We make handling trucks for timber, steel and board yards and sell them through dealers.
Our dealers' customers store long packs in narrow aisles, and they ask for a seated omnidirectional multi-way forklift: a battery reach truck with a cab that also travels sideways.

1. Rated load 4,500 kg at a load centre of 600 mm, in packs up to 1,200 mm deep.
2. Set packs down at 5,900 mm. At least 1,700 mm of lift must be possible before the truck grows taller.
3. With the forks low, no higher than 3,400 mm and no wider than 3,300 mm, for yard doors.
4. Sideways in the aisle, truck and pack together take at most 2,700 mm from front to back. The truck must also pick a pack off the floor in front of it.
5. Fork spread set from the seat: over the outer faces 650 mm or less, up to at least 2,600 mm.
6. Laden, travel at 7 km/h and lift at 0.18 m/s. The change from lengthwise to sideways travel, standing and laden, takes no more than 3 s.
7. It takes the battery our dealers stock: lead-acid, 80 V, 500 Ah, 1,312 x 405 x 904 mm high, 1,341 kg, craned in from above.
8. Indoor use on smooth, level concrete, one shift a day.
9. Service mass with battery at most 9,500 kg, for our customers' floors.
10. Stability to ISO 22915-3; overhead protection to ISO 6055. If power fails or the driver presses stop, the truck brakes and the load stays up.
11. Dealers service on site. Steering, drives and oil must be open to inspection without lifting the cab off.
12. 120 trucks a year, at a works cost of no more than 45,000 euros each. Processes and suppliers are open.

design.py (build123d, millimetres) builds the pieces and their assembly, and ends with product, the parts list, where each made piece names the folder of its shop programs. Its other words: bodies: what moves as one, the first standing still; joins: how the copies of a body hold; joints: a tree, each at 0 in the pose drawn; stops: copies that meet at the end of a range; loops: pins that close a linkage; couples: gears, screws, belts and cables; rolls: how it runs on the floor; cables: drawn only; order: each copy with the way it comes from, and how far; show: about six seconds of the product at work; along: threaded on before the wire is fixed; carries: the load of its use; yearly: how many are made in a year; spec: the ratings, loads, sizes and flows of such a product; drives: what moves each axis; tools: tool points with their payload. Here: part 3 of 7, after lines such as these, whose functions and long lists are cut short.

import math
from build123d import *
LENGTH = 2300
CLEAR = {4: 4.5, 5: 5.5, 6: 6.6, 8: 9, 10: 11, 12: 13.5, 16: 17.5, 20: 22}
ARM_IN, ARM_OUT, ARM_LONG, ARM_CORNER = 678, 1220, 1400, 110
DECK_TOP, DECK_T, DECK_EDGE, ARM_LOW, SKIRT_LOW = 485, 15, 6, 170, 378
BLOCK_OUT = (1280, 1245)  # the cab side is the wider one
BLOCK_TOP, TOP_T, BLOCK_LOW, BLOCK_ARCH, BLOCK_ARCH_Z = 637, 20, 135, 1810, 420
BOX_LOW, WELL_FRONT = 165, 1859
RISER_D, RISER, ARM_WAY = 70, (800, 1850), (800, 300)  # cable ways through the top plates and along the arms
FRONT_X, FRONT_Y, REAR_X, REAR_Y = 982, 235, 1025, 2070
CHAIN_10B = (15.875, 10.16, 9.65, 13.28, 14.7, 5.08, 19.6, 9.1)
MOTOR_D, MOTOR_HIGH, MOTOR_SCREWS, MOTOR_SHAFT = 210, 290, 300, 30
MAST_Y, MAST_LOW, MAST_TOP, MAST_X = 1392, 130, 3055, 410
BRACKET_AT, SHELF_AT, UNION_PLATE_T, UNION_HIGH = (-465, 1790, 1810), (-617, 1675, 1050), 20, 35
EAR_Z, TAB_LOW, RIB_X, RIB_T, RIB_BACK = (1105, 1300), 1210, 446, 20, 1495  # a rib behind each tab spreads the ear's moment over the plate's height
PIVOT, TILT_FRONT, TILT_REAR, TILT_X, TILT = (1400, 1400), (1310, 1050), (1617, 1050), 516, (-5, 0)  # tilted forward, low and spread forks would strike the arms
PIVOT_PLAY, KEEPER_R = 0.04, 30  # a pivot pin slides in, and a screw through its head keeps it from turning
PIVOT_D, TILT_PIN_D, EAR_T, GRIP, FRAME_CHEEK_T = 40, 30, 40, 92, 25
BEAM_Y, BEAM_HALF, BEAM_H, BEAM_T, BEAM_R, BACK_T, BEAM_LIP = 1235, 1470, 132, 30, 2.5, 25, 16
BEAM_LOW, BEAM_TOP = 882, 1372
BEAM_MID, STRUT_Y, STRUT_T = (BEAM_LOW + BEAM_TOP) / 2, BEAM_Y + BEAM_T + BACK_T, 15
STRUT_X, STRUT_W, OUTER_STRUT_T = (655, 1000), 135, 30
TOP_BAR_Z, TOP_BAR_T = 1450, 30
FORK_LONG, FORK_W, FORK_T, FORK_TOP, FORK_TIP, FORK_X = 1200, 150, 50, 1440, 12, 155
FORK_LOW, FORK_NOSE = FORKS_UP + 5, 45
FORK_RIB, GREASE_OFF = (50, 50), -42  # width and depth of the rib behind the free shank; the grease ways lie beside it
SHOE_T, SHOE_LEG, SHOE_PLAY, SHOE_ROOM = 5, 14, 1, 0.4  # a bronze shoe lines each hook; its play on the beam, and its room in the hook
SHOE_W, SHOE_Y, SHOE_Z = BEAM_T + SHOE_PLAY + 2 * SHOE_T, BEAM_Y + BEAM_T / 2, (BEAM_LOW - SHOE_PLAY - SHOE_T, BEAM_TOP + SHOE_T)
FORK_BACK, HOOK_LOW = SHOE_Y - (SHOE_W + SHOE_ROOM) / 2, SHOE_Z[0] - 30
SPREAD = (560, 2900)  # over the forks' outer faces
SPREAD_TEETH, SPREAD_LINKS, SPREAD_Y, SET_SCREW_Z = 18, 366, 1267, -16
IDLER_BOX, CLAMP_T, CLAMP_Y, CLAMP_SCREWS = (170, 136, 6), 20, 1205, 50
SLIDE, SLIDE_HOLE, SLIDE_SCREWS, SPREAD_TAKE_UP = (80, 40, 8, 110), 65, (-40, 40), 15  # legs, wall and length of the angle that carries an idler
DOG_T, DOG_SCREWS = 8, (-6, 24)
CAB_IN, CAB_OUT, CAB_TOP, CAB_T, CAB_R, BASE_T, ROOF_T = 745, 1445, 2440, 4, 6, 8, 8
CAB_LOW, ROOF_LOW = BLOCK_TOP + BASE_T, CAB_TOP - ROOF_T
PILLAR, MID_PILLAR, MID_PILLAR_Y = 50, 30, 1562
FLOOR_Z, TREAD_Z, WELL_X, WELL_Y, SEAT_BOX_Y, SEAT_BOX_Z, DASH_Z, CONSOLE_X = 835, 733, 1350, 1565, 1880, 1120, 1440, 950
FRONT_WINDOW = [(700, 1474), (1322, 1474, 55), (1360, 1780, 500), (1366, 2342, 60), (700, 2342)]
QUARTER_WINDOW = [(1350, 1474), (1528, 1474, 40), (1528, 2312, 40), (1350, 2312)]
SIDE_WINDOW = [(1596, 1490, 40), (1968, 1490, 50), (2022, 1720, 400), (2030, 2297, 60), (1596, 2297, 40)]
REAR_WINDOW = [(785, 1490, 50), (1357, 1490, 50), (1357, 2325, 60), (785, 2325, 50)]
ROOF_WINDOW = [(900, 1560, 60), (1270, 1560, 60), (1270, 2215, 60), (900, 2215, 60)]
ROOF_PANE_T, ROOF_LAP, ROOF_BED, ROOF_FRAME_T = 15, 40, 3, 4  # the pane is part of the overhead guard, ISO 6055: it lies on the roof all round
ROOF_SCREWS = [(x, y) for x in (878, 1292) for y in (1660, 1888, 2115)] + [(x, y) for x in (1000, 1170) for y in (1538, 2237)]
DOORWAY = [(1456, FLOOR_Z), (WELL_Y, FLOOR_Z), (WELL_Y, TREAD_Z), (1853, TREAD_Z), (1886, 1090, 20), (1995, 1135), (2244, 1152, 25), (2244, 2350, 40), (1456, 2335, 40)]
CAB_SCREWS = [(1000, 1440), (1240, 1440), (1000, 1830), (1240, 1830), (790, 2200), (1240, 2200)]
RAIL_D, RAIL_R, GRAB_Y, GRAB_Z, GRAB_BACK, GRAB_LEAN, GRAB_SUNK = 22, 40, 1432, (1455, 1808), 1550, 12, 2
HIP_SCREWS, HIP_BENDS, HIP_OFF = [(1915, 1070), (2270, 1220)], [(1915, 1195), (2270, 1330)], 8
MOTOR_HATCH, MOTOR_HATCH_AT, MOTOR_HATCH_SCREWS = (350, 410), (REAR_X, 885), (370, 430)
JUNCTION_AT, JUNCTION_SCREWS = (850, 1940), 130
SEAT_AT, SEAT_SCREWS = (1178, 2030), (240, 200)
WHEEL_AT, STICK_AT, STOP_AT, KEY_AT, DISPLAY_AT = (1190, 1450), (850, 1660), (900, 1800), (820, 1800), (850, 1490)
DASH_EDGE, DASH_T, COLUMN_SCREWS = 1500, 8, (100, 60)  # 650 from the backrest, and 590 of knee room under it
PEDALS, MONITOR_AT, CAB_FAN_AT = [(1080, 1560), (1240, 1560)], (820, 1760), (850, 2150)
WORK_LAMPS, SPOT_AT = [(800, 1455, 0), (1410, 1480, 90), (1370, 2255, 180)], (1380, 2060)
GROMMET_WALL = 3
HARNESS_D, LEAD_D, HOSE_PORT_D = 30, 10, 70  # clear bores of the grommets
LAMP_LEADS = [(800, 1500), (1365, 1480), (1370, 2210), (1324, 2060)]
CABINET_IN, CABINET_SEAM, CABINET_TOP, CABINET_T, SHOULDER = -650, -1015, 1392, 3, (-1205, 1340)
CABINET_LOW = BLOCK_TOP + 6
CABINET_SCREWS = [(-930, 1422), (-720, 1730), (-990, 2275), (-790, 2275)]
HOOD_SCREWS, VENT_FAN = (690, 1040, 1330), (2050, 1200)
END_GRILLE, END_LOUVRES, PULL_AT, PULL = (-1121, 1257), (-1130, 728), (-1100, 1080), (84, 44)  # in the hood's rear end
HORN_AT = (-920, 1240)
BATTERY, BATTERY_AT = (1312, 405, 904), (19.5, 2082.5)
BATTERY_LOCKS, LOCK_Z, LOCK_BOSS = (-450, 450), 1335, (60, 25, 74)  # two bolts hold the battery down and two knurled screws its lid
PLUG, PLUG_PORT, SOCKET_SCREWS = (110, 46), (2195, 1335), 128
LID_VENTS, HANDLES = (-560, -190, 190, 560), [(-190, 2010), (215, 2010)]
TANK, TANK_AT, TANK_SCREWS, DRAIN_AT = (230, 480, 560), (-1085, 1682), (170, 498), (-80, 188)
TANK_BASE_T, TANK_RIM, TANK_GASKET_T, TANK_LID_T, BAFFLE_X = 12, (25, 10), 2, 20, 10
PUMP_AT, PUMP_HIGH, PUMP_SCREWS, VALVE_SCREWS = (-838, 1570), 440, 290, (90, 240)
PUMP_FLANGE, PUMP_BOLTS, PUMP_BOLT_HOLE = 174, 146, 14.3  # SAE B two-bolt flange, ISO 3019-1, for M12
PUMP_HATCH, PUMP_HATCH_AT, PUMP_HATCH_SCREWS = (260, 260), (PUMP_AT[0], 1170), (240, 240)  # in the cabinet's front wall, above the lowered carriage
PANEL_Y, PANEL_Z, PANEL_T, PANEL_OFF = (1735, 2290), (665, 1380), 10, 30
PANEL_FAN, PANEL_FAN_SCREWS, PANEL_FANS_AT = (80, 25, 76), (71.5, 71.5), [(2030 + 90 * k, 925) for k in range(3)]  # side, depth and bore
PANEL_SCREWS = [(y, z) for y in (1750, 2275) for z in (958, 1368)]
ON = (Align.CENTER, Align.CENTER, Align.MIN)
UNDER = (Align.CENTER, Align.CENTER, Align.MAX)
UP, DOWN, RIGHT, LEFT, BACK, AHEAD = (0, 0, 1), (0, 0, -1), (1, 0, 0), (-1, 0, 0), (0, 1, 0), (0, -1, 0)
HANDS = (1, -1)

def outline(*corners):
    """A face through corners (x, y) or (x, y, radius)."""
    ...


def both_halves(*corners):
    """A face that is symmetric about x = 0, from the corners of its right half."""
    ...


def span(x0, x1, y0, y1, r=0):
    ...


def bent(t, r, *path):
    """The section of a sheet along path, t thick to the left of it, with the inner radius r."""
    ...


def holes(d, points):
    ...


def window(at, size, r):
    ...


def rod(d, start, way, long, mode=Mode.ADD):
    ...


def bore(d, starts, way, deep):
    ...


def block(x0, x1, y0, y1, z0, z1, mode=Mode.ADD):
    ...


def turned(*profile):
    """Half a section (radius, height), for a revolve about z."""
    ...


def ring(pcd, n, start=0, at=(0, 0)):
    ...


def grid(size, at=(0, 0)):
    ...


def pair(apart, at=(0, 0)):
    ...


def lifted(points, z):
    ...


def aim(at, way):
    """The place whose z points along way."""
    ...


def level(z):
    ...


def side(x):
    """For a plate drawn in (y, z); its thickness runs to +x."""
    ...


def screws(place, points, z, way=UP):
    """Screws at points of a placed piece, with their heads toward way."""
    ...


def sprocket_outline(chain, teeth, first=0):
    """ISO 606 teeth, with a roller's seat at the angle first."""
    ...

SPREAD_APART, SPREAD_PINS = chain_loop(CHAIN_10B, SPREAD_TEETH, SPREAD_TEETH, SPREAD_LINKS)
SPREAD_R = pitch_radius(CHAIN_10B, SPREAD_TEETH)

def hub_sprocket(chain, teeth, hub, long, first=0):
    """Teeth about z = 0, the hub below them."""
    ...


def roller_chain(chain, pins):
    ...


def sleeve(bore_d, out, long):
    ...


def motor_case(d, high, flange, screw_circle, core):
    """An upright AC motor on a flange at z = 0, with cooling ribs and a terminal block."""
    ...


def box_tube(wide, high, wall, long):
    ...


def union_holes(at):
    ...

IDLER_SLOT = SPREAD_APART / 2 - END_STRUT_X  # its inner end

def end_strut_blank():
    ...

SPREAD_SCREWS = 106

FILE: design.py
def make_motor_strut():
    """The end strut that carries the motor, whose sprocket the chain wraps by half a turn."""
    with BuildPart() as strut:
        add(end_strut_blank())
        bore(64, [(IDLER_SLOT, 0, 0)], UP, OUTER_STRUT_T)
        bore(10, lifted(ring(SPREAD_SCREWS, 2, 90, (IDLER_SLOT, 0)), 0), UP, OUTER_STRUT_T)
    return strut.part


def make_centre_plate():
    half, high = SPREAD[0] / 2 - FORK_W, 225
    with BuildPart() as plate:
        extrude(both_halves((half, -high, 20), (half, -150, 20), (52, -92, 20), (52, 92, 20), (half, 150, 20), (half, high, 20)), STRUT_T)
    return plate.part


def make_frame_cheek():
    """It keeps its full depth past the tilt pin, and narrows where its moment has died away."""
    (py, pz), (ty, tz) = PIVOT, TILT_FRONT
    with BuildPart() as cheek:
        with BuildSketch():
            add(outline((STRUT_Y, BEAM_LOW + 30), (STRUT_Y + 38, BEAM_LOW + 30), (ty + 46, tz - 75, 40), (ty + 46, tz + 100, 40), (STRUT_Y + 38, TAB_LOW, 60), (STRUT_Y + 38, 1310, 15),
                        (py + 45, 1350, 30), (py + 45, TOP_BAR_Z), (STRUT_Y, TOP_BAR_Z), (STRUT_Y, BEAM_TOP - BEAM_H), (ty - 29, BEAM_TOP - BEAM_H - 12, 10), (ty - 29, tz - 20, 20),
                        (STRUT_Y, BEAM_LOW + BEAM_H)))
            holes(PIVOT_D, [PIVOT])
            holes(6, [(py - KEEPER_R, pz)])
            holes(TILT_PIN_D, [TILT_FRONT])
            holes(9, [(ty + 8, 1130), (STRUT_Y + 19, 1290)])  # to hold it down for boring
        extrude(amount=FRAME_CHEEK_T)
    return cheek.part


def make_top_bar():
    out = TILT_X + GRIP / 2
    with BuildPart() as bar:
        extrude(both_halves((out, STRUT_Y - 15), (out, PIVOT[0] + 45), (out - GRIP - 8, PIVOT[0] + 45), (out - GRIP - 8, MAST_Y - 14, 10)), TOP_BAR_T)
    return bar.part


def make_idler_box():
    long, high, t = IDLER_BOX
    deep = STRUT_Y - BEAM_Y - 2
    with BuildPart() as box:
        extrude(Plane.YZ * bent(t, 8, (0, high / 2), (-deep, high / 2), (-deep, -high / 2), (0, -high / 2)), long / 2, both=True)
        with BuildSketch(Plane.XZ.offset(deep)):
            SlotOverall(64, 46)
        extrude(amount=-t, mode=Mode.SUBTRACT)
    return box.part


def make_idler_end():
    with BuildPart() as plate:
        with BuildSketch():
            add(span(BEAM_Y + 2, STRUT_Y + STRUT_T, -IDLER_BOX[1] / 2, IDLER_BOX[1] / 2, 10))
            holes(CLEAR[10], [(SPREAD_Y, z) for z in SLIDE_SCREWS])
        extrude(amount=8)
    return plate.part


def make_idler_sprocket():
    with BuildPart() as sprocket:
        extrude(level(-CHAIN_10B[7] / 2) * sprocket_outline(CHAIN_10B, SPREAD_TEETH, 90), CHAIN_10B[7])
        Cylinder(24, 16)
        Hole(14.05)
        Cylinder(18, 6.1, mode=Mode.SUBTRACT)
    return sprocket.part


def make_idler_sleeve():
    with BuildPart() as inner:
        rod(28, (0, 0, 12), DOWN, STRUT_Y - SLIDE[2] - SPREAD_Y + 12)
        Cylinder(17.9, 6)
        Hole(8.1)
    return inner.part


def make_spread_sprocket():
    """Keyway and set screw to DIN 6885."""
    with BuildPart() as sprocket:
        add(hub_sprocket(CHAIN_10B, SPREAD_TEETH, 56, 30, 90))
        bore(25, [(0, 0, 10)], DOWN, 60)
        block(0, 15.8, -4, 4, -30, 30, Mode.SUBTRACT)
        bore(8, [(15.5, 0, SET_SCREW_Z)], RIGHT, 56)
    return sprocket.part


def make_spread_chain():
    return roller_chain(CHAIN_10B, SPREAD_PINS)


def make_spread_motor():
    """Orbital oil motor with a position sensor in its end cover; its flange lies on z = 0 and its body below."""
    with BuildPart() as case:
        with BuildSketch():
            SlotOverall(SPREAD_SCREWS + 22, 50, rotation=90)
            holes(CLEAR[10], ring(SPREAD_SCREWS, 2, 90))
        extrude(amount=-12)
        rod(80, (0, 0, 0), DOWN, 76)
        rod(50, (0, 0, 0), DOWN, 90)
        rod(63, (0, 0, 0), UP, 6)
        block(-52, 52, -24, 0, -36, -16)  # ports
        bore(32.1, [(0, 0, 6)], DOWN, 30)
        bore(56, [(0, 0, -24)], DOWN, 36)
    return case.part


SPREAD_SHAFT = STRUT_Y + OUTER_STRUT_T - SPREAD_Y + CHAIN_10B[7] / 2


def make_spread_motor_output():
    top = SPREAD_SHAFT
    with BuildPart() as shaft:
        revolve(turned((0, -59.9), (27, -59.9), (27, -24.1), (16, -24.1), (16, top - 30), (12.5, top - 30), (12.5, top), (0, top)), Axis.Z)
        block(0, 15.5, -4, 4, top - 27, top - 3)  # key
        bore(12, [(0, 0, top)], DOWN, 22)
    return shaft.part


SHOE_SCREWS = [(SHOE_Y, SHOE_Z[0] - 8), (SHOE_Y, SHOE_Z[1] + 8)]
FORK_TAPS = [  # on both flanks, so that one piece serves both sides: thread, mouths, way and depth
    *[(d, lifted(points, z), way, deep) for z, way in ((0, UP), (FORK_W, DOWN)) for d, points, deep in ((10, [(CLAMP_Y, BEAM_MID + k * CLAMP_SCREWS / 2) for k in HANDS], 28), (8, SHOE_SCREWS, 20))],
    (6, [(SHOE_Y, HOOK_LOW, FORK_W / 2 + GREASE_OFF)], BACK, 8), (6, [(SHOE_Y, FORK_TOP, FORK_W / 2 + GREASE_OFF)], AHEAD, 8)]


def make_fork():
    """Drawn on its side, in (y, z). The fork maker upsets and bends the heel, welds on hooks and rib, and then tempers and proof-loads it to ISO 2330."""
    face, heel, lip, back = FORK_BACK - FORK_T, FORK_LOW + FORK_T, FORK_BACK + SHOE_W + SHOE_ROOM, STRUT_Y - 3
    tip, (low, high), jaw = face - FORK_LONG, SHOE_Z, SHOE_T + SHOE_LEG + SHOE_ROOM
    with BuildPart() as fork:
        with BuildSketch():
            add(outline((tip, heel), (tip, heel - FORK_TIP), (tip + 700, FORK_LOW), (FORK_BACK, FORK_LOW, 55),
                        (FORK_BACK, HOOK_LOW, 10), (back, HOOK_LOW, 8), (back, low + jaw), (lip, low + jaw), (lip, low), (FORK_BACK, low),
                        (FORK_BACK, high), (lip, high), (lip, high - jaw), (back, high - jaw), (back, high + 30), (SHOE_Y + 10, FORK_TOP), (face, FORK_TOP), (face, heel, 25)))
            for z in (low + jaw, high - jaw - 10):  # lugs shut the shoes in
                add(span(FORK_BACK, FORK_BACK + SHOE_T - 1, z, z + 10))
        extrude(amount=FORK_W)
        fillet(fork.edges().filter_by(Axis.Y).group_by(Axis.X)[0], FORK_NOSE)
        with BuildSketch(Plane.XY.offset(FORK_W / 2)):
            add(outline((FORK_BACK, heel + 5), (FORK_BACK + 6, heel + 5), (FORK_BACK + FORK_RIB[1], heel + 85, 60), (FORK_BACK + FORK_RIB[1], HOOK_LOW), (FORK_BACK, HOOK_LOW)))
        extrude(amount=FORK_RIB[0] / 2, both=True)
        for d, mouths, way, deep in FORK_TAPS:
            bore(d, mouths, way, deep)
        bore(4, [(SHOE_Y, HOOK_LOW, FORK_W / 2 + GREASE_OFF)], BACK, FORK_TOP - HOOK_LOW)  # grease ways
    return fork.part


def make_fork_shoe():
    with BuildPart() as shoe:
        Box(FORK_W, SHOE_W, SHOE_T + SHOE_LEG, align=ON)
        with Locations((0, 0, SHOE_T)):
            Box(FORK_W, SHOE_W - 2 * SHOE_T, SHOE_LEG, align=ON, mode=Mode.SUBTRACT)
        bore(4, [(GREASE_OFF, 0, 0)], UP, SHOE_T)  # grease way
    return shoe.part


def make_shoe_washer():
    """It reaches over the end of a shoe and keeps it in its hook."""
    return sleeve(8.4, 24, 2)


def make_grease_nipple():
    with BuildPart() as nipple:
        revolve(turned((0, -5.5), (3, -5.5), (3, 3), (2.45, 4.4), (2.45, 5.8), (3.25, 6.8), (3.25, 7.9), (1.6, 10.5), (0, 10.5)), Axis.Z)
        with BuildSketch():
            RegularPolygon(3.5, 6, major_radius=False)
        extrude(amount=3)
    return nipple.part


DOG_Y, DOG_LOW = SPREAD_Y - DOG_T / 2, -20


def make_chain_clamp():
    """Carries the dog, and its jaw keeps the upper run of the chain on the teeth; turned over, the lower run."""
    low, high, near, far = SPREAD_R - CHAIN_10B[4] / 2 - 0.5, SPREAD_R + CHAIN_10B[4] / 2 + 0.5, SPREAD_Y - CHAIN_10B[6] / 2 - 1, SPREAD_Y + CHAIN_10B[6] / 2
    with BuildPart() as clamp:
        with BuildSketch():
            add(outline((CLAMP_Y - 18, -45), (BEAM_Y + 8, -45), (BEAM_Y + 8, DOG_LOW), (DOG_Y, DOG_LOW), (DOG_Y, low), (near, low), (near, high), (far, high), (far, high + 14), (CLAMP_Y - 18, high + 14)))
            holes(CLEAR[10], [(CLAMP_Y, k * CLAMP_SCREWS / 2) for k in HANDS])
        extrude(amount=CLAMP_T)
        bore(8, [(DOG_Y, z, CLAMP_T / 2) for z in DOG_SCREWS], LEFT, 18)
    return clamp.part


def make_chain_dog():
    """Four teeth that stand between the chain's rollers."""
    pitch, seat, x = CHAIN_10B[0], CHAIN_10B[1] + 0.4, FORK_X - CLAMP_T / 2
    middle = pitch * round(x / pitch) - x
    with BuildPart() as dog:
        with BuildSketch():
            add(outline((-16, DOG_LOW, 5), (16, DOG_LOW, 5), (middle + 2 * pitch, SPREAD_R - 16), (middle + 2 * pitch, SPREAD_R + 4), (middle - 2 * pitch, SPREAD_R + 4), (middle - 2 * pitch, SPREAD_R - 16)))
            with Locations(*[(middle + k * pitch, SPREAD_R + 5) for k in range(-2, 3)]):
                SlotCenterToCenter(10, seat, rotation=90, mode=Mode.SUBTRACT)
            holes(CLEAR[8], [(0, z) for z in DOG_SCREWS])
        extrude(amount=DOG_T)
    return dog.part


# ---------------------------------------------------------------- cab
CAB_LEFT, CAB_RIGHT, CAB_FRONT, CAB_REAR = CAB_IN + CAB_T, CAB_OUT - CAB_T, ARM_LONG + CAB_T, LENGTH - CAB_T  # inside faces
PILLAR_X, PILLAR_Y = CAB_RIGHT - PILLAR / 2, (CAB_FRONT + PILLAR / 2, CAB_REAR - PILLAR / 2)
RAIL_SCREWS = [(GRAB_Y, z) for z in GRAB_Z]
PEDAL_LEADS = [(x, y - 100) for x, y in PEDALS]
HARNESS_AT, CONSOLE_PORT, SEAT_BOX_PORT = (RISER[0], RISER[1] - 23), (CONSOLE_X, WHEEL_AT[1], DASH_Z - 45), (RISER[0], SEAT_BOX_Y, CAB_LOW + 70)
PILLAR_PORT, PILLAR_EXIT = (CAB_LEFT + MID_PILLAR / 2, MID_PILLAR_Y, DASH_Z), (CAB_LEFT + MID_PILLAR - 3, MID_PILLAR_Y, ROOF_LOW - 43)


def cab_plan():
    r = CAB_R + CAB_T
    return outline((CAB_IN, ARM_LONG), (CAB_OUT, ARM_LONG, r), (CAB_OUT, LENGTH, r), (CAB_IN, LENGTH))


def make_cab_base():
    with BuildPart() as base:
        with BuildSketch():
            add(cab_plan())
            window((REAR_X, REAR_Y), (330, 330), 20)
            holes(RISER_D + 16, [RISER])
            holes(CLEAR[12], CAB_SCREWS)
        extrude(amount=BASE_T)
    return base.part


def make_cab_shell():
    with BuildPart() as shell:
        extrude(Plane.XY.offset(CAB_LOW) * bent(CAB_T, CAB_R, (CAB_IN, ARM_LONG), (CAB_OUT, ARM_LONG), (CAB_OUT, LENGTH), (CAB_IN, LENGTH)), ROOF_LOW - CAB_LOW)
        extrude(Plane.XZ.offset(-CAB_FRONT) * outline(*FRONT_WINDOW), CAB_T, dir=AHEAD, mode=Mode.SUBTRACT)
        extrude(Plane.XZ.offset(-LENGTH) * outline(*REAR_WINDOW), CAB_T, dir=AHEAD, mode=Mode.SUBTRACT)
        extrude(Plane.YZ.offset(CAB_RIGHT) * outline(*DOORWAY), CAB_T, dir=RIGHT, mode=Mode.SUBTRACT)
        bore(CLEAR[8], [(CAB_RIGHT, *p) for p in RAIL_SCREWS + HIP_SCREWS], RIGHT, CAB_T)
        with BuildSketch(Plane.XZ.offset(-LENGTH)):  # the way to the traction motor
            with Locations(MOTOR_HATCH_AT):
                RectangleRounded(*MOTOR_HATCH, 15)
            with Locations(*grid(MOTOR_HATCH_SCREWS, MOTOR_HATCH_AT)):
                Circle(2)
        extrude(amount=CAB_T, mode=Mode.SUBTRACT)
    return shell.part

def make_motor_hatch():
    with BuildPart() as hatch:
        with BuildSketch():
            RectangleRounded(MOTOR_HATCH_SCREWS[0] + 20, MOTOR_HATCH_SCREWS[1] + 20, 10)
            holes(CLEAR[4], grid(MOTOR_HATCH_SCREWS))
            with Locations(*[(0, way * (110 + 22 * k)) for way in HANDS for k in range(4)]):
                SlotOverall(260, 9, mode=Mode.SUBTRACT)
        extrude(amount=CABINET_T)
    return hatch.part


def make_cab_inner_wall():
    with BuildPart() as wall:
        with BuildSketch():
            add(span(CAB_FRONT, CAB_REAR, CAB_LOW, ROOF_LOW))
            add(outline(*QUARTER_WINDOW), mode=Mode.SUBTRACT)
            add(outline(*SIDE_WINDOW), mode=Mode.SUBTRACT)
        extrude(amount=CAB_T)
    return wall.part


def make_cab_roof():
    with BuildPart() as roof:
        with BuildSketch():
            add(cab_plan())
            add(outline(*ROOF_WINDOW), mode=Mode.SUBTRACT)
            holes(CLEAR[8], [p[:2] for p in WORK_LAMPS] + [SPOT_AT])
            holes(LEAD_D + 2 * GROMMET_WALL, LAMP_LEADS)
            holes(8, ROOF_SCREWS)
            holes(4, [(MONITOR_AT[0], MONITOR_AT[1] + k * 165) for k in HANDS] + pair(50, CAB_FAN_AT))
        extrude(amount=ROOF_T)
    return roof.part


def pillar(points, reach=16):
    with BuildPart() as tube:
        add(box_tube(PILLAR, PILLAR, 3, ROOF_LOW - CAB_LOW))
        bore(CLEAR[8], [(PILLAR / 2, y, z - CAB_LOW) for y, z in points], LEFT, 3)
        bore(reach, [(-PILLAR / 2, y, z - CAB_LOW) for y, z in points], RIGHT, 3)  # for the screw or nut and its tool
    return tube.part


def make_front_pillar():
    return pillar([(GRAB_Y - PILLAR_Y[0], z) for z in GRAB_Z], 22)


def make_rear_pillar():
    return pillar([(HIP_SCREWS[1][0] - PILLAR_Y[1], HIP_SCREWS[1][1])])


def make_mid_pillar():
    with BuildPart() as tube:
        add(box_tube(MID_PILLAR, MID_PILLAR, 3, ROOF_LOW - DASH_Z))
        bore(LEAD_D + 2 * GROMMET_WALL, [(MID_PILLAR / 2, 0, PILLAR_EXIT[2] - DASH_Z)], LEFT, 3)  # for the roof's harness
    return tube.part


def floor_plan(gap=0, left=CAB_LEFT):
    return outline((left + gap, CAB_FRONT + gap), (CAB_RIGHT - PILLAR - gap, CAB_FRONT + gap), (CAB_RIGHT - PILLAR - gap, CAB_FRONT + PILLAR + gap), (CAB_RIGHT - gap, CAB_FRONT + PILLAR + gap),
                   (CAB_RIGHT - gap, WELL_Y - gap), (WELL_X - gap, WELL_Y - gap, CAB_R), (WELL_X - gap, SEAT_BOX_Y - gap), (left + gap, SEAT_BOX_Y - gap))


def make_cab_floor():
    with BuildPart() as floor:
        with BuildSketch():
            add(floor_plan())
            holes(HARNESS_D, CAB_SCREWS[:4])  # for the screws and their key
            holes(HARNESS_D + 2 * GROMMET_WALL, [HARNESS_AT])
            holes(4, [p for at in PEDALS for p in pair(80, at)])
            holes(LEAD_D + 2 * GROMMET_WALL, PEDAL_LEADS)
        extrude(amount=CAB_T)
    return floor.part


def make_floor_mat():
    with BuildPart() as mat:
        with BuildSketch():
            add(floor_plan(2, CONSOLE_X))
            for x, y in PEDALS:
                window((x, y - 10), (110, 210), 10)
        extrude(amount=4)
    return mat.part


def make_well_wall():
    with BuildPart() as wall:
        extrude(bent(CAB_T, CAB_R, (CAB_RIGHT, WELL_Y), (WELL_X, WELL_Y), (WELL_X, SEAT_BOX_Y)), FLOOR_Z - CAB_T - CAB_LOW)
    return wall.part


def make_well_tread():
    with BuildPart() as tread:
        extrude(outline((WELL_X, WELL_Y, CAB_R), (CAB_RIGHT, WELL_Y), (CAB_RIGHT, SEAT_BOX_Y), (WELL_X, SEAT_BOX_Y)), CAB_T)
    return tread.part


def make_tread_mat():
    with BuildPart() as mat:
        extrude(span(WELL_X + 2, CAB_RIGHT - 1, WELL_Y + 2, SEAT_BOX_Y - 2, 6), 4)
    return mat.part


def make_seat_box():
    with BuildPart() as box:
        extrude(Plane.YZ.offset(CAB_LEFT) * bent(CAB_T, CAB_R, (CAB_REAR, SEAT_BOX_Z), (SEAT_BOX_Y, SEAT_BOX_Z), (SEAT_BOX_Y, CAB_LOW)), CAB_RIGHT - CAB_LEFT, dir=RIGHT)
        block(CAB_RIGHT - PILLAR, CAB_OUT, CAB_REAR - PILLAR, LENGTH, SEAT_BOX_Z - CAB_T, SEAT_BOX_Z, Mode.SUBTRACT)
        bore(CLEAR[8], lifted(grid(SEAT_SCREWS, SEAT_AT), SEAT_BOX_Z), DOWN, CAB_T)
        bore(HARNESS_D, lifted([CAB_SCREWS[4], SEAT_AT], SEAT_BOX_Z), DOWN, CAB_T)
        bore(4, lifted(pair(JUNCTION_SCREWS, JUNCTION_AT), SEAT_BOX_Z), DOWN, CAB_T)
        bore(RISER_D + 2 * GROMMET_WALL, [SEAT_BOX_PORT], BACK, CAB_T)  # for the motor's cables
    return box.part


def make_seat_box_nose():
    """It stiffens the seat box's front edge."""
    with BuildPart() as nose:
        extrude(Plane.YZ.offset(CONSOLE_X) * bent(CAB_T, CAB_R, (SEAT_BOX_Y, SEAT_BOX_Z - 10), (SEAT_BOX_Y - 30, SEAT_BOX_Z - 10), (SEAT_BOX_Y - 30, SEAT_BOX_Z - 70), (SEAT_BOX_Y - 4, SEAT_BOX_Z - 115)),
                CAB_RIGHT - CONSOLE_X, dir=RIGHT)
    return nose.part


def make_console():
    with BuildPart() as console:
        extrude(Plane.XZ.offset(-SEAT_BOX_Y) * bent(CAB_T, CAB_R, (CONSOLE_X, FLOOR_Z), (CONSOLE_X, DASH_Z), (CAB_LEFT, DASH_Z)), SEAT_BOX_Y - CAB_FRONT, dir=AHEAD)
        bore(22.3, lifted([STOP_AT, KEY_AT], DASH_Z), DOWN, CAB_T)
        bore(20, lifted([STICK_AT, DISPLAY_AT], DASH_Z), DOWN, CAB_T)
        bore(LEAD_D + 2 * GROMMET_WALL, [PILLAR_PORT], DOWN, CAB_T)
        bore(4, lifted(grid((64, 64), STICK_AT) + pair(130, DISPLAY_AT), DASH_Z), DOWN, CAB_T)
        bore(HARNESS_D + 2 * GROMMET_WALL, [CONSOLE_PORT], LEFT, CAB_T)
    return console.part


def make_dash():
    left, right = CONSOLE_X - 0.2, CAB_RIGHT - PILLAR - 30  # it meets the console in its bend
    with BuildPart() as dash:
        with BuildSketch():
            add(outline((left, CAB_FRONT), (right, CAB_FRONT), (right, DASH_EDGE, 50), (left, DASH_EDGE)))
            holes(4, grid(COLUMN_SCREWS, WHEEL_AT))
            holes(20, [WHEEL_AT])
        extrude(amount=DASH_T)
    return dash.part


def pane(opening, t, start=None):
    with BuildPart() as glass:
        with BuildSketch():
            add(outline(*opening))
            offset(amount=-7)
            if start:
                split(bisect_by=Plane.YZ.offset(start))
        extrude(amount=t)
    return glass.part


def glazing_rubber(opening, t, start=None):
    """An H section round the opening of a wall of thickness t; its lips are drawn as squeezed on pane and wall"""
    edge = outline(*opening)
    with BuildPart() as seal:
        for grow, shrink, low, high in ((13, -16, -4, 0), (0, -7, 0, t), (13, -16, t, t + 4)):
            with BuildSketch(Plane.XY.offset(low)):
                add(offset(edge, grow, mode=Mode.PRIVATE) if grow else edge)
                add(offset(edge, shrink, mode=Mode.PRIVATE), mode=Mode.SUBTRACT)
            extrude(amount=high - low)
        if start:
            split(bisect_by=Plane.YZ.offset(start))
    return seal.part


def roof_layer(t, inside=None):
    """A layer round the roof window, with the holes of its screws."""
    edge = outline(*ROOF_WINDOW)
    with BuildPart() as layer:
        with BuildSketch():
            add(offset(edge, ROOF_LAP, mode=Mode.PRIVATE))
            if inside is not None:
                add(offset(edge, inside, mode=Mode.PRIVATE) if inside else edge, mode=Mode.SUBTRACT)
            holes(14 if inside is None else CLEAR[8], ROOF_SCREWS)  # the pane has room to swell
        extrude(amount=t)
    return layer.part


def make_roof_pane():
    return roof_layer(ROOF_PANE_T)


def make_roof_frame():
    return roof_layer(ROOF_FRAME_T, 0)


def make_roof_rubber():
    """The pane's bed, with a lip round the roof's edge; drawn as squeezed"""
    edge = outline(*ROOF_WINDOW)
    with BuildPart() as seal:
        add(roof_layer(ROOF_BED, -6))
        for outer, low, t in ((edge, -ROOF_T, ROOF_T), (offset(edge, 13, mode=Mode.PRIVATE), -ROOF_T - 4, 4)):
            with BuildSketch(Plane.XY.offset(low)):
                add(outer)
                add(offset(edge, -6, mode=Mode.PRIVATE), mode=Mode.SUBTRACT)
            extrude(amount=t)
    return seal.part


def grommet(d, t):
    """For a clear bore d in a wall from z = 0 to t."""
    r, lip = d / 2 + GROMMET_WALL, 2 if d > LEAD_D else 1
    with BuildPart() as rubber:
        revolve(turned((d / 2, -3), (r, -3), (r + lip, -1), (r + lip, 0), (r, 0), (r, t), (r + 2, t), (r + 2, t + 1), (r, t + 3), (d / 2, t + 3)), Axis.Z)
    return rubber.part


def bent_rod(points):
    with BuildPart() as rail:
        with BuildLine() as path:
            FilletPolyline(*points, radius=RAIL_R)
        with BuildSketch(Plane(points[0], z_dir=Vector(points[1]) - Vector(points[0]))):
            Circle(RAIL_D / 2)
        sweep(path=path.line)
    return rail.part


RAIL_X = CAB_OUT + HIP_OFF + RAIL_D / 2
GRAB_RAIL = [(RAIL_X, y, GRAB_Z[k] + (1 - 2 * k) * (y - GRAB_Y) * math.tan(math.radians(GRAB_LEAN))) for k, y in ((0, GRAB_Y - 20), (0, GRAB_BACK), (1, GRAB_BACK), (1, GRAB_Y - 20))]
HIP_RAIL = [(RAIL_X, y, z) for y, z in ((HIP_SCREWS[0][0], HIP_SCREWS[0][1] - 15), *HIP_BENDS, (HIP_SCREWS[1][0], HIP_SCREWS[1][1] - 15))]


def make_grab_rail():
    """It lies along the cab's side on two round feet, and reaches back into the doorway."""
    with BuildPart() as rail:
        add(bent_rod(GRAB_RAIL))
        with Locations(*screws(side(0), RAIL_SCREWS, RAIL_X + RAIL_D / 2)):
            CounterSinkHole(CLEAR[8] / 2, 1.12 * 8 + GRAB_SUNK, RAIL_D, 90)
    return rail.part


def make_hip_rail():
    with BuildPart() as rail:
        add(bent_rod(HIP_RAIL))
        bore(8, [(CAB_OUT + HIP_OFF, *p) for p in HIP_SCREWS], RIGHT, 17)
    return rail.part


def make_hip_rail_foot():
    return sleeve(8.4, 25, HIP_OFF)


def make_seat_base():
    """The suspension in its bellows, with the seat switch."""
    with BuildPart() as base:
        for k in range(7):
            inset = 9 * (k % 2)
            extrude(Plane.XY.offset(11 * k) * span(inset - 160, 160 - inset, inset - 175, 165 - inset, 30 - inset), 11)
        bore(8, lifted(grid(SEAT_SCREWS), 0), UP, 20)
    return base.part


def make_seat_cushion():
    with BuildPart() as cushion:
        extrude(Plane.XY.offset(77) * span(-225, 225, -245, 170, 70), 95)
        fillet(cushion.edges().group_by(Axis.Z)[-1], 38)
        fillet(cushion.edges().group_by(Axis.Z)[0], 14)
        with BuildSketch(Plane.XZ):
            add(both_halves((125, 150, 60), (215, 185)))
        extrude(amount=260, both=True, mode=Mode.SUBTRACT)
        add(SEAT_BACK * make_seat_back(), mode=Mode.SUBTRACT)
    return cushion.part


SEAT_BACK = Pos(0, 196, 140) * Rot(86, 0, 0)


def make_seat_back():
    with BuildPart() as back:
        extrude(both_halves((205, 2, 40), (232, 340, 200), (120, 587, 70)), 105)
        fillet(back.edges().group_by(Axis.Z)[-1], 32)
        fillet(back.edges().group_by(Axis.Z)[0], 20)
        with BuildSketch(Plane.XY.offset(82)):
            add(span(-112, 112, -40, 470, 20))
        with BuildSketch(Plane.XY.offset(106)):
            add(span(-165, 165, -40, 500, 40))
        loft(mode=Mode.SUBTRACT)
        with BuildSketch(Plane.XY.offset(76)):  # seams
            for y in (190, 310, 455):
                add(span(-108, 108, y - 3, y + 3))
            for x in (-108, 108):
                add(span(x - 3, x + 3, 0, 458))
        extrude(amount=10, mode=Mode.SUBTRACT)
        block(-2, 2, 500, 590, 101, 110, Mode.SUBTRACT)
    return back.part


def make_belt_buckle():
    with BuildPart() as buckle:
        extrude(Plane.YZ.offset(225) * outline((10, 100, 10), (110, 100, 10), (110, 190, 20), (60, 235, 12), (10, 200, 12)), 22)
    return buckle.part


WHEEL_LEAN = Pos(0, 215, 112) * Rot(-22, 0, 0)


def make_steering_column():
    """With the wheel's absolute encoder."""
    with BuildPart() as column:
        with BuildSketch():
            RectangleRounded(COLUMN_SCREWS[0] + 20, COLUMN_SCREWS[1] + 20, 10)
            holes(CLEAR[4], grid(COLUMN_SCREWS))
        extrude(amount=6)
        extrude(Plane.YZ * outline((-24, 6), (40, 6), (235, 44, 15), (240, 75), (180, 98, 10), (-24, 45, 20)), 32, both=True)
        with Locations(WHEEL_LEAN):
            Cylinder(28, 40, align=UNDER)
    return column.part


def make_steering_wheel():
    with BuildPart() as wheel:
        Cylinder(34, 24, align=ON)
        with Locations((0, 0, 14)):
            Torus(110, 13)
        with BuildSketch(Plane.XY.offset(8)):
            with PolarLocations(66, 3, 90):
                Rectangle(88, 22)
        extrude(amount=10)
    return wheel.part


def make_joystick():
    """The handle for lift, reach, tilt, spread and travel mode, with the horn's button."""
    with BuildPart() as stick:
        with BuildSketch():
            RectangleRounded(80, 80, 8)
            holes(CLEAR[4], grid((64, 64)))
        extrude(amount=6)
        revolve(turned((0, 6), (34, 6), (30, 22), (22, 26), (22, 38), (14, 44), (14, 66), (20, 75), (19, 108), (36, 120, 10), (36, 152, 20), (0, 157)), Axis.Z)
        rod(18, (0, 0, 94), AHEAD, 28)
    return stick.part


def make_display():
    with BuildPart() as display:
        with BuildSketch():
            RectangleRounded(146, 80, 6)
            holes(CLEAR[4], pair(130))
        extrude(amount=5)
        extrude(Plane.YZ * outline((-38, 5), (38, 5), (38, 10), (-38, 32, 4)), 56, both=True)
    return display.part


def make_junction_box():
    """A keyed socket for each of the cab's leads."""
    with BuildPart() as box:
        with BuildSketch():
            RectangleRounded(JUNCTION_SCREWS + 20, 80, 6)
            holes(CLEAR[4], pair(JUNCTION_SCREWS))
        extrude(amount=6)
        extrude(span(-56, 56, -40, 40, 6), 45)
    return box.part


def panel_switch(head, rise):
    """For a hole of 22.3; the collar lies on z = 0."""
    with BuildPart() as switch:
        revolve(turned((0, -CAB_T - 10), (11, -CAB_T - 10), (11, 0), (14.7, 0), (14.7, 11), (9, 11), (9, rise - 19), (head / 2, rise - 19), (head / 2, rise, head / 5), (0, rise)), Axis.Z)
    return switch.part


def make_emergency_stop():
    return panel_switch(40, 39)


def make_key_switch():
    return panel_switch(24, 32)


def make_switch_contacts():
    """The fixing ring with two contact blocks."""
    with BuildPart() as contacts:
        extrude(span(-15, 15, -19, 19, 3), -43)
        bore(22, [(0, 0, 0)], DOWN, 12)
    return contacts.part


def make_pedal():
    with BuildPart() as pedal:
        with BuildSketch():
            RectangleRounded(100, 160, 8)
            holes(CLEAR[4], pair(80))
        extrude(amount=6)
        extrude(Plane.YZ * outline((75, 6), (75, 22, 5), (-85, 110, 5), (-92, 98, 3), (-30, 60), (-50, 6)), 32, both=True)
    return pedal.part


def make_monitor():
    """The fork camera's monitor, which hangs under the roof."""
    with BuildPart() as monitor:
        with BuildSketch():
            RectangleRounded(60, 350, 8)
            holes(CLEAR[4], [(0, k * 165) for k in HANDS])
        extrude(amount=-4)
        extrude(Plane.XZ * outline((-55, -4), (70, -4), (70, -60, 8), (10, -135, 8), (-55, -135, 8)), 152, both=True)
    return monitor.part


def make_cab_fan():
    with BuildPart() as fan:
        with BuildSketch():
            RectangleRounded(66, 40, 6)
            holes(CLEAR[4], pair(50))
        extrude(amount=-4)
        rod(24, (0, 0, -4), DOWN, 150)
        with Locations(aim((0, 0, -215), (0.6, -0.8, 0))):
            Cylinder(72, 50)
            Torus(70, 12)
            Sphere(38)
    return fan.part


LAMP_Z = 78


def lamp_foot():
    """The lug under a lamp, in a splayed bracket; the cross bolt sets its aim."""
    with BuildPart() as foot:
        extrude(Plane.XZ * bent(3, 2, (-16, 25), (-16, 13), (-25, 0), (25, 0), (16, 13), (16, 25)), 14, both=True)
        block(-13, 13, -10, 10, 15, 32)
        rod(8, (-22, 0, 19), RIGHT, 46)
        for hand in HANDS:
            with BuildSketch(Plane(aim((hand * 16, 0, 19), (hand, 0, 0)))):
                RegularPolygon(6, 6, major_radius=False)
            extrude(amount=5)
        rod(16, (0, 0, 0), UP, 15)
        bore(8, [(0, 0, 0)], UP, 14)
    return foot.part


def make_work_lamp():
    """It shines toward -y."""
    with BuildPart() as lamp:
        extrude(Plane.XZ * span(-54, 54, LAMP_Z - 52, LAMP_Z + 54, 24), 24, both=True)
        fillet(lamp.edges().group_by(Axis.Y)[-1], 10)
        extrude(Plane.XZ.offset(24) * span(-45, 45, LAMP_Z - 43, LAMP_Z + 45, 17), -6, mode=Mode.SUBTRACT)
        for x in range(-30, 31, 12):
            block(x - 2, x + 2, 20, 36, LAMP_Z - 38, LAMP_Z + 40)
        add(lamp_foot())
    return lamp.part


def make_work_lamp_lens():
    with BuildPart() as lens:
        extrude(Plane.XZ.offset(18) * span(-45, 45, LAMP_Z - 43, LAMP_Z + 45, 17), 4)
        for x, z in grid((46, 46), (0, LAMP_Z + 1)) + [(0, LAMP_Z + 1)]:
            with Locations(aim((x, -22, z), AHEAD)):
                Cone(15, 7, 4, align=ON)
    return lens.part


def make_blue_spot():
    with BuildPart() as lamp:
        rod(104, (0, 45, LAMP_Z), AHEAD, 100)
        fillet(lamp.edges().group_by(Axis.Y)[-1], 22)
        bore(88, [(0, -55, LAMP_Z)], BACK, 6)
        add(lamp_foot())
    return lamp.part


def make_blue_spot_lens():
    with BuildPart() as lens:
        rod(88, (0, -49, LAMP_Z), AHEAD, 18)
        fillet(lens.edges().group_by(Axis.Y)[0], 14)
    return lens.part


# ---------------------------------------------------------------- cabinet, battery, oil and electrics
CABINET_WALL, HOOD_LOW = CABINET_IN - CABINET_T, BLOCK_TOP + 3
HOOD_PATH = [(CABINET_SEAM - 2, CABINET_TOP), SHOULDER, (-BLOCK_OUT[1], HOOD_LOW)]
HOSE_PORT = (SHELF_AT[1], 1290)
FAN_SCREWS, HOOD_STRIP_T = (105, 105), 5
HOOD_LEAN = math.degrees(math.atan2(SHOULDER[0] + BLOCK_OUT[1], SHOULDER[1] - HOOD_LOW))
HOOD_FACE = Pos(-BLOCK_OUT[1], 0, HOOD_LOW) * Rot(0, HOOD_LEAN, 0) * Pos(0, 0, -HOOD_LOW) * side(0)


def make_cabinet_base():
    with BuildPart() as base:
        with BuildSketch():
            add(outline((CABINET_SEAM, ARM_LONG), (CABINET_IN, ARM_LONG), (CABINET_IN, LENGTH), (CABINET_SEAM, LENGTH), (CABINET_SEAM, 2255), (-745, 2255, 15), (-745, 1708), (-695, 1708),
                        (-695, 1440), (-955, 1440), (-955, 1423), (CABINET_SEAM, 1423)))
            holes(CLEAR[8], CABINET_SCREWS)
        extrude(amount=CABINET_LOW - BLOCK_TOP)
    return base.part


def make_cabinet_wall():
    with BuildPart() as wall:
        extrude(Plane.XY.offset(CABINET_LOW) * bent(CABINET_T, 6, (CABINET_SEAM, ARM_LONG), (CABINET_IN, ARM_LONG), (CABINET_IN, LENGTH), (CABINET_SEAM, LENGTH)), CABINET_TOP - CABINET_T - CABINET_LOW)
        bore(CLEAR[6], [(CABINET_IN, *p) for p in PANEL_SCREWS], LEFT, CABINET_T)
        bore(HOSE_PORT_D + 2 * GROMMET_WALL, [(CABINET_IN, *HOSE_PORT)], LEFT, CABINET_T)
        bore(CLEAR[8], [(HORN_AT[0], LENGTH, HORN_AT[1])], AHEAD, CABINET_T)
        with BuildSketch(Plane.XZ.offset(-ARM_LONG)):  # the way to the pump
            with Locations(PUMP_HATCH_AT):
                RectangleRounded(*PUMP_HATCH, 8)
        extrude(amount=-CABINET_T, mode=Mode.SUBTRACT)
        with BuildSketch(Plane.YZ.offset(CABINET_IN)):
            with Locations(PLUG_PORT):
                RectangleRounded(PLUG[0] + 2, PLUG[1] + 2, 6)
        extrude(amount=-CABINET_T, mode=Mode.SUBTRACT)
    return wall.part


def make_hose_shelf():
    x, y = SHELF_AT[:2]
    with BuildPart() as shelf:
        with BuildSketch():
            add(outline((CABINET_IN, y - 80), (x + 32, y - 80, 8), (x + 32, y + 62, 8), (CABINET_IN, y + 62)))
            union_holes(SHELF_AT)
        extrude(amount=UNION_PLATE_T)
    return shelf.part


def make_horn():
    """It sounds through the hood's rear grille."""
    with BuildPart() as horn:
        revolve(turned((0, 0), (14, 0), (14, 12), (26, 14), (26, 28), (45, 32), (45, 40), (30, 44), (0, 44)), Axis.Z)
        bore(8, [(0, 0, 0)], UP, 16)
    return horn.part


def make_cabinet_top():
    with BuildPart() as top:
        extrude(outline((CABINET_SEAM, ARM_LONG), (CABINET_IN, ARM_LONG, 9), (CABINET_IN, LENGTH, 9), (CABINET_SEAM, LENGTH)), CABINET_T)
    return top.part


def make_hood_strip():
    with BuildPart() as strip:
        with BuildSketch():
            add(span(CABINET_SEAM - 35, CABINET_SEAM + 20, CABINET_LOW + 25, CABINET_TOP - 35))
            holes(5, [(CABINET_SEAM - 20, z) for z in HOOD_SCREWS])
        extrude(amount=HOOD_STRIP_T)
    return strip.part


def make_pump_hatch_frame():
    """Welded behind the wall; the hatch lies flush in front of it."""
    with BuildPart() as frame:
        with BuildSketch():
            RectangleRounded(PUMP_HATCH[0] + 30, PUMP_HATCH[1] + 30, 10)
            window((0, 0), (PUMP_HATCH[0] - 40, PUMP_HATCH[1] - 40), 15)
            holes(5, grid(PUMP_HATCH_SCREWS))
        extrude(amount=HOOD_STRIP_T)
    return frame.part


def make_pump_hatch():
    with BuildPart() as hatch:
        with BuildSketch():
            RectangleRounded(PUMP_HATCH[0] - 3, PUMP_HATCH[1] - 3, 7)
            holes(CLEAR[5], grid(PUMP_HATCH_SCREWS))
        extrude(amount=CABINET_T)
    return hatch.part


def grille(at):
    """Three broken rings of slots."""
    with BuildSketch(mode=Mode.PRIVATE) as slots:
        for r in (20, 35, 50):
            for a in (10, 130, 250):
                SlotArc(CenterArc(at, r, a + 250 / r, 100 - 500 / r), 8)
    return slots.sketch


def make_hood():
    with BuildPart() as hood:
        extrude(Plane.XZ.offset(-ARM_LONG - CABINET_T) * bent(CABINET_T, 12, *HOOD_PATH), LENGTH - ARM_LONG - 2 * CABINET_T, dir=BACK)
        with BuildSketch(Plane(HOOD_FACE)):  # vents
            with Locations(*[(y, 720 + 22 * k) for y in (1620, 1850, 2080) for k in range(8)]):
                SlotOverall(170, 9)
            add(grille(VENT_FAN))
            with Locations(*grid(FAN_SCREWS, VENT_FAN)):
                Circle(CLEAR[4] / 2)
        extrude(amount=CABINET_T, mode=Mode.SUBTRACT)
    return hood.part


def make_hood_front():
    with BuildPart() as end:
        with BuildSketch():
            add(outline(HOOD_PATH[0], (*SHOULDER, 12 + CABINET_T), HOOD_PATH[2], (CABINET_SEAM - 2, HOOD_LOW, 20)))
            holes(CLEAR[5], [(CABINET_SEAM - 20, z) for z in HOOD_SCREWS])
        extrude(amount=CABINET_T)
    return end.part


def make_hood_rear():
    with BuildPart() as end:
        add(make_hood_front())
        with BuildSketch():
            add(grille(END_GRILLE))
            with Locations(*[(END_LOUVRES[0], END_LOUVRES[1] + 22 * k) for k in range(12)]):
                SlotOverall(130, 9)
            with Locations(PULL_AT):
                RectangleRounded(PULL[0] + 0.4, PULL[1] + 0.4, 4)
        extrude(amount=CABINET_T, mode=Mode.SUBTRACT)
    return end.part


def make_hood_pull():
    """A recessed grip; its rim bears on z = 0, and two barbs snap behind the sheet."""
    wide, high = PULL
    with BuildPart() as pull:
        with BuildSketch():
            RectangleRounded(wide + 14, high + 10, 7)
        extrude(amount=3)
        with BuildSketch():
            RectangleRounded(wide, high, 4)
        extrude(amount=-18)
        extrude(Plane.YZ * both_halves((high / 2 + 0.8, -CABINET_T), (high / 2, -CABINET_T - 6)), 15, both=True)
        with BuildSketch(Plane.XY.offset(3)):
            RectangleRounded(wide - 3, high - 3, 3)
        extrude(amount=-19.5, mode=Mode.SUBTRACT)
    return pull.part


def axial_fan(size, deep, duct, screws_apart, hole):
    with BuildPart() as fan:
        with BuildSketch():
            RectangleRounded(size, size, 4)
            holes(duct, [(0, 0)])
            Circle(size / 5)
            for a in (0, 90):
                Rectangle(duct + 2, 6, rotation=a)
            holes(hole, grid(screws_apart))
        extrude(amount=deep)
    return fan.part


def make_vent_fan():
    return axial_fan(120, 38, 114, FAN_SCREWS, 4)


def make_panel_fan():
    return axial_fan(*PANEL_FAN, PANEL_FAN_SCREWS, CLEAR[4])


PLUG_LONG, PLUG_NOSE, SOCKET_BACK = 120, 40, 50
LOCK_TAPS = [(16, [(x, BATTERY[1] / 2, LOCK_Z - DECK_TOP) for x in BATTERY_LOCKS], AHEAD, LOCK_BOSS[1]), (8, [(x, (BATTERY[1] - LOCK_BOSS[1]) / 2, BATTERY[2]) for x in BATTERY_LOCKS], DOWN, 20)]
LID_KNOBS = [(BATTERY_AT[0] + x, BATTERY_AT[1] + y) for x, y, _ in LOCK_TAPS[1][1]]


def make_battery_tray():
    """A steel tray with a lifting hole at each end, which is hooked from inside, two bosses for its bolts, and a notch for the plug."""
    (long, wide, high), y, z = BATTERY, PLUG_PORT[0] - BATTERY_AT[1], PLUG_PORT[1] - DECK_TOP
    with BuildPart() as tray:
        Box(long, wide, high, align=ON)
        block(6 - long / 2, long / 2 - 6, 4.5 - wide / 2, wide / 2 - 4.5, 6, high, Mode.SUBTRACT)
        with Locations(*[(x, (wide - LOCK_BOSS[1]) / 2, high) for x in BATTERY_LOCKS]):
            Box(*LOCK_BOSS, align=UNDER)
        for d, mouths, way, deep in LOCK_TAPS:
            bore(d, mouths, way, deep)
        bore(40, [(-long / 2, 0, z)], RIGHT, long)
        block(-long / 2, 6 - long / 2, y - PLUG[0] / 2 - 3, y + PLUG[0] / 2 + 3, z - PLUG[1] / 2 - 3, high, Mode.SUBTRACT)
    return tray.part


def make_battery_socket():
    """The truck's half, screwed to the panel; its face, z = 0, lies in the cabinet's wall, so that nothing stands in the battery's way."""
    flange = -CABINET_T - PANEL_OFF - PANEL_T
    with BuildPart() as socket:
        with BuildSketch():
            RectangleRounded(*PLUG, 5)
        extrude(amount=flange - SOCKET_BACK)
        with BuildSketch(Plane.XY.offset(flange)):
            RectangleRounded(SOCKET_SCREWS + 18, PLUG[1], 5)
            holes(CLEAR[6], pair(SOCKET_SCREWS))
        extrude(amount=-8)
        with BuildSketch():
            RectangleRounded(PLUG[0] - 10, PLUG[1] - 10, 3)
        extrude(amount=-PLUG_NOSE - 1, mode=Mode.SUBTRACT)
    return socket.part


def make_battery_plug():
    """The battery's half; pulled out, it lies on the cells and travels with them."""
    with BuildPart() as plug:
        with BuildSketch():
            RectangleRounded(*PLUG, 5)
        extrude(amount=PLUG_LONG)
        with BuildSketch():
            RectangleRounded(PLUG[0] - 10, PLUG[1] - 10, 3)
        extrude(amount=-PLUG_NOSE)
        chamfer(plug.edges().group_by(Axis.Z)[0], 1.5)
        block(-40, 40, PLUG[1] / 2, PLUG[1] / 2 + 14, PLUG_LONG - 60, PLUG_LONG - 10)  # handle
    return plug.part


POLES, POLE_HIGH = [(617.5, 159), (617.5, -39)], 45


def make_battery_cells():
    """Forty cells in two rows, with their filler caps and links."""
    top = BATTERY[2] - 100
    with BuildPart() as cells:
        block(-650, 650, -198, 198, 6, top)
        with Locations((0, 0, top)):
            with GridLocations(65, 198, 20, 2):
                Cylinder(16, 18, align=ON)
            with Locations(*[(65 * k - 585, row + (60 if k % 2 else -60)) for k in range(19) for row in (-99, 99)]):
                Box(90, 24, 14, align=ON)
            with Locations(*POLES):
                Cylinder(15, POLE_HIGH, align=ON)
    return cells.part


LID_FRONT, LID_WIDE = WELL_FRONT + 2, CAB_IN - CABINET_IN - 6


def make_battery_lid():
    """It lifts off by its handles, for the plug and for charging."""
    y = LENGTH + CABINET_T + 1
    with BuildPart() as lid:
        extrude(Plane.YZ.offset(CABINET_IN + 3) * bent(CABINET_T, 4, (y, CABINET_TOP - 30), (y, CABINET_TOP), (LID_FRONT, CABINET_TOP), (LID_FRONT, CABINET_TOP - 30)), LID_WIDE, dir=RIGHT)
        bore(CLEAR[8], [(*p, CABINET_TOP) for at in HANDLES for p in pair(120, at)] + lifted(LID_KNOBS, CABINET_TOP), DOWN, CABINET_T)
        with BuildSketch(Plane.XY.offset(CABINET_TOP)):  # vents for the charging gas
            with Locations(*[(x, 2110 + 22 * k) for x in LID_VENTS for k in range(3)]):
                SlotOverall(140, 8)
        extrude(amount=-CABINET_T, mode=Mode.SUBTRACT)
    return lid.part


def make_lid_handle():
    with BuildPart() as handle:
        extrude(Plane.XZ * bent(16, 6, (68, 0), (68, 58), (-68, 58), (-68, 0)), 10, both=True)
        bore(8, lifted(pair(120), 0), UP, 16)
    return handle.part


def make_lid_screw():
    with BuildPart() as knob:
        revolve(turned((0, -16), (4, -16), (4, 0), (8, 0), (8, 12), (15, 12), (15, 17.4), (14.4, 18), (0, 18)), Axis.Z)
    return knob.part


def make_tank_base():
    with BuildPart() as base:
        with BuildSketch():
            RectangleRounded(TANK[0] + 8, TANK_SCREWS[1] + 16, 8)
            holes(CLEAR[8], grid(TANK_SCREWS))
            holes(18, [DRAIN_AT])
        extrude(amount=TANK_BASE_T)
    return base.part


def make_drain_plug():
    """It is reached from the wheel well."""
    with BuildPart() as plug:
        revolve(turned((0, -12), (8, -12), (9, -11), (9, 0), (11.5, 0), (11.5, 4), (0, 4)), Axis.Z)
        with BuildSketch(Plane.XY.offset(4)):
            RegularPolygon(4, 6, major_radius=False)
        extrude(amount=-7.5, mode=Mode.SUBTRACT)
    return plug.part


def make_tank_wall():
    x, y = TANK[0] / 2, TANK[1] / 2
    with BuildPart() as wall:
        extrude(bent(3, 6, (3 - x, -y), (x, -y), (x, y)), TANK[2])
    return wall.part


FILTER_AT, SUCTION_AT, VALVE_AT, FILTER_SCREWS, SUCTION_SCREWS = (-50, 150), (60, 165), (15, -70), 92, 68
TANK_LID_SCREWS = grid(VALVE_SCREWS, VALVE_AT) + ring(FILTER_SCREWS, 2, 90, FILTER_AT) + ring(SUCTION_SCREWS, 2, 90, SUCTION_AT)
RIM_SCREWS = [(hand * (TANK[0] / 2 - 13), 90 * k) for hand in HANDS for k in range(-2, 3)] + [(x, hand * (TANK[1] / 2 - 13)) for hand in HANDS for x in (-45, 25)]
TANK_DEEP = TANK[2] + TANK_RIM[1] + TANK_GASKET_T + TANK_LID_T  # from the top of the lid


def make_tank_baffle():
    """It stands between return and suction pipe, so that the oil goes round its front end and gives off its air."""
    with BuildPart() as baffle:
        extrude(span(100 - TANK[1] / 2, TANK[1] / 2 - 3, 0, TANK[2] - 30), 3)
    return baffle.part


def tank_ring(t, hole):
    with BuildPart() as layer:
        with BuildSketch():
            RectangleRounded(*TANK[:2], 4)
            window((0, 0), (TANK[0] - 2 * TANK_RIM[0], TANK[1] - 2 * TANK_RIM[0]), 10)
            holes(hole, RIM_SCREWS)
        extrude(amount=t)
    return layer.part


def make_tank_rim():
    return tank_ring(TANK_RIM[1], 6)


def make_tank_gasket():
    """Drawn as squeezed"""
    return tank_ring(TANK_GASKET_T, CLEAR[6])


def make_tank_lid():
    with BuildPart() as lid:
        with BuildSketch():
            RectangleRounded(*TANK[:2], 4)
            holes(CLEAR[6], RIM_SCREWS)
            holes(66, [FILTER_AT])
            holes(39, [SUCTION_AT])
        extrude(amount=TANK_LID_T)
        bore(8, lifted(TANK_LID_SCREWS, TANK_LID_T), DOWN, 15)  # blind, so that no oil passes a screw
    return lid.part


def make_suction_elbow():
    """With its pipe, and an O-ring in its flange."""
    with BuildPart() as elbow:
        with BuildSketch():
            SlotOverall(SUCTION_SCREWS + 20, 54, rotation=90)
            holes(CLEAR[8], ring(SUCTION_SCREWS, 2, 90))
        extrude(amount=10)
        Cylinder(23, 60, align=ON)
        rod(42, (0, 0, 36), RIGHT, 40)
        Cylinder(19, TANK_DEEP - 38, align=UNDER)
        bore(32, [(0, 0, 52)], DOWN, TANK_DEEP + 52)
        bore(30, [(0, 0, 36)], RIGHT, 40)
    return elbow.part


def make_oil_filter():
    """Tank-top return filter with breather, filler and dipstick, and an O-ring in its flange; its pipe ends 180 under the lowest level."""
    with BuildPart() as unit:
        with BuildSketch():
            SlotOverall(FILTER_SCREWS + 18, 40, rotation=90)
            holes(CLEAR[8], ring(FILTER_SCREWS, 2, 90))
        extrude(amount=10)
        Cylinder(37, 70, align=ON)
        Cylinder(32, 200, align=UNDER)
        Cylinder(20, TANK_DEEP - 100, align=UNDER)
        bore(36, [(0, 0, -200)], DOWN, TANK_DEEP)
    return unit.part


VALVE_PORTS = [(x, y, z) for y in (-75, -25, 25) for x, z in ((-18, 114), (18, 95))]  # elbows, which point to the mast
LIFT_PORT, LIFT_ELBOW = (0, 75, 104), 34  # the lift section's one work port


def make_valve_bank():
    """Three double-acting proportional sections with holding valves, for tilt, spread and reach. The fourth is single-acting: one coil lifts through a check valve, the other
    opens a seated, flow-limited lowering valve to the tank. Relief at 200 bar, at 140 for the reach and at 100 for the spread. A sensor in the lift line weighs the load."""
    with BuildPart() as bank:
        with BuildSketch():
            RectangleRounded(VALVE_SCREWS[0] + 20, VALVE_SCREWS[1] + 20, 6)
            holes(CLEAR[8], grid(VALVE_SCREWS))
        extrude(amount=10)
        block(-35, 35, -110, 110, 10, 85)
        for y in (-75, -25, 25, 75):
            rod(40, (-85, y, 50), RIGHT, 170)
        for x, y, z in VALVE_PORTS:
            rod(22, (x, y, 85), UP, z + 10 - 85)
        rod(LIFT_ELBOW, (*LIFT_PORT[:2], 85), UP, LIFT_PORT[2] + LIFT_ELBOW / 2 - 85)
    return bank.part


def make_pump_stator():
    with BuildPart() as case:
        add(motor_case(250, PUMP_HIGH, 240, PUMP_SCREWS, 150))
        bore(12, lifted(pair(PUMP_BOLTS), PUMP_HIGH), DOWN, 24)  # SAE B flange
        bore(101.65, [(0, 0, PUMP_HIGH)], DOWN, 11)
    return case.part


def make_pump_rotor():
    with BuildPart() as rotor:
        rod(MOTOR_SHAFT, (0, 0, 2), UP, PUMP_HIGH - 14)
        rod(150, (0, 0, 45.1), UP, PUMP_HIGH - 90.2)
        with BuildSketch(Plane.XY.offset(PUMP_HIGH)):
            RegularPolygon(11, 6)
        extrude(amount=-44, mode=Mode.SUBTRACT)
    return rotor.part


def make_gear_pump():
    with BuildPart() as pump:
        with BuildSketch():
            SlotOverall(PUMP_FLANGE, 60)
            holes(PUMP_BOLT_HOLE, pair(PUMP_BOLTS))
        extrude(amount=14)
        extrude(span(-55, 55, -65, 65, 25), 135)
        rod(101.6, (0, 0, 0), DOWN, 9.5)  # SAE B pilot
        rod(48, (0, -75, 90), BACK, 150)  # ports
        bore(22.1, [(0, 0, -10)], UP, 130)
        bore(56, [(0, 0, 50)], UP, 45)
    return pump.part
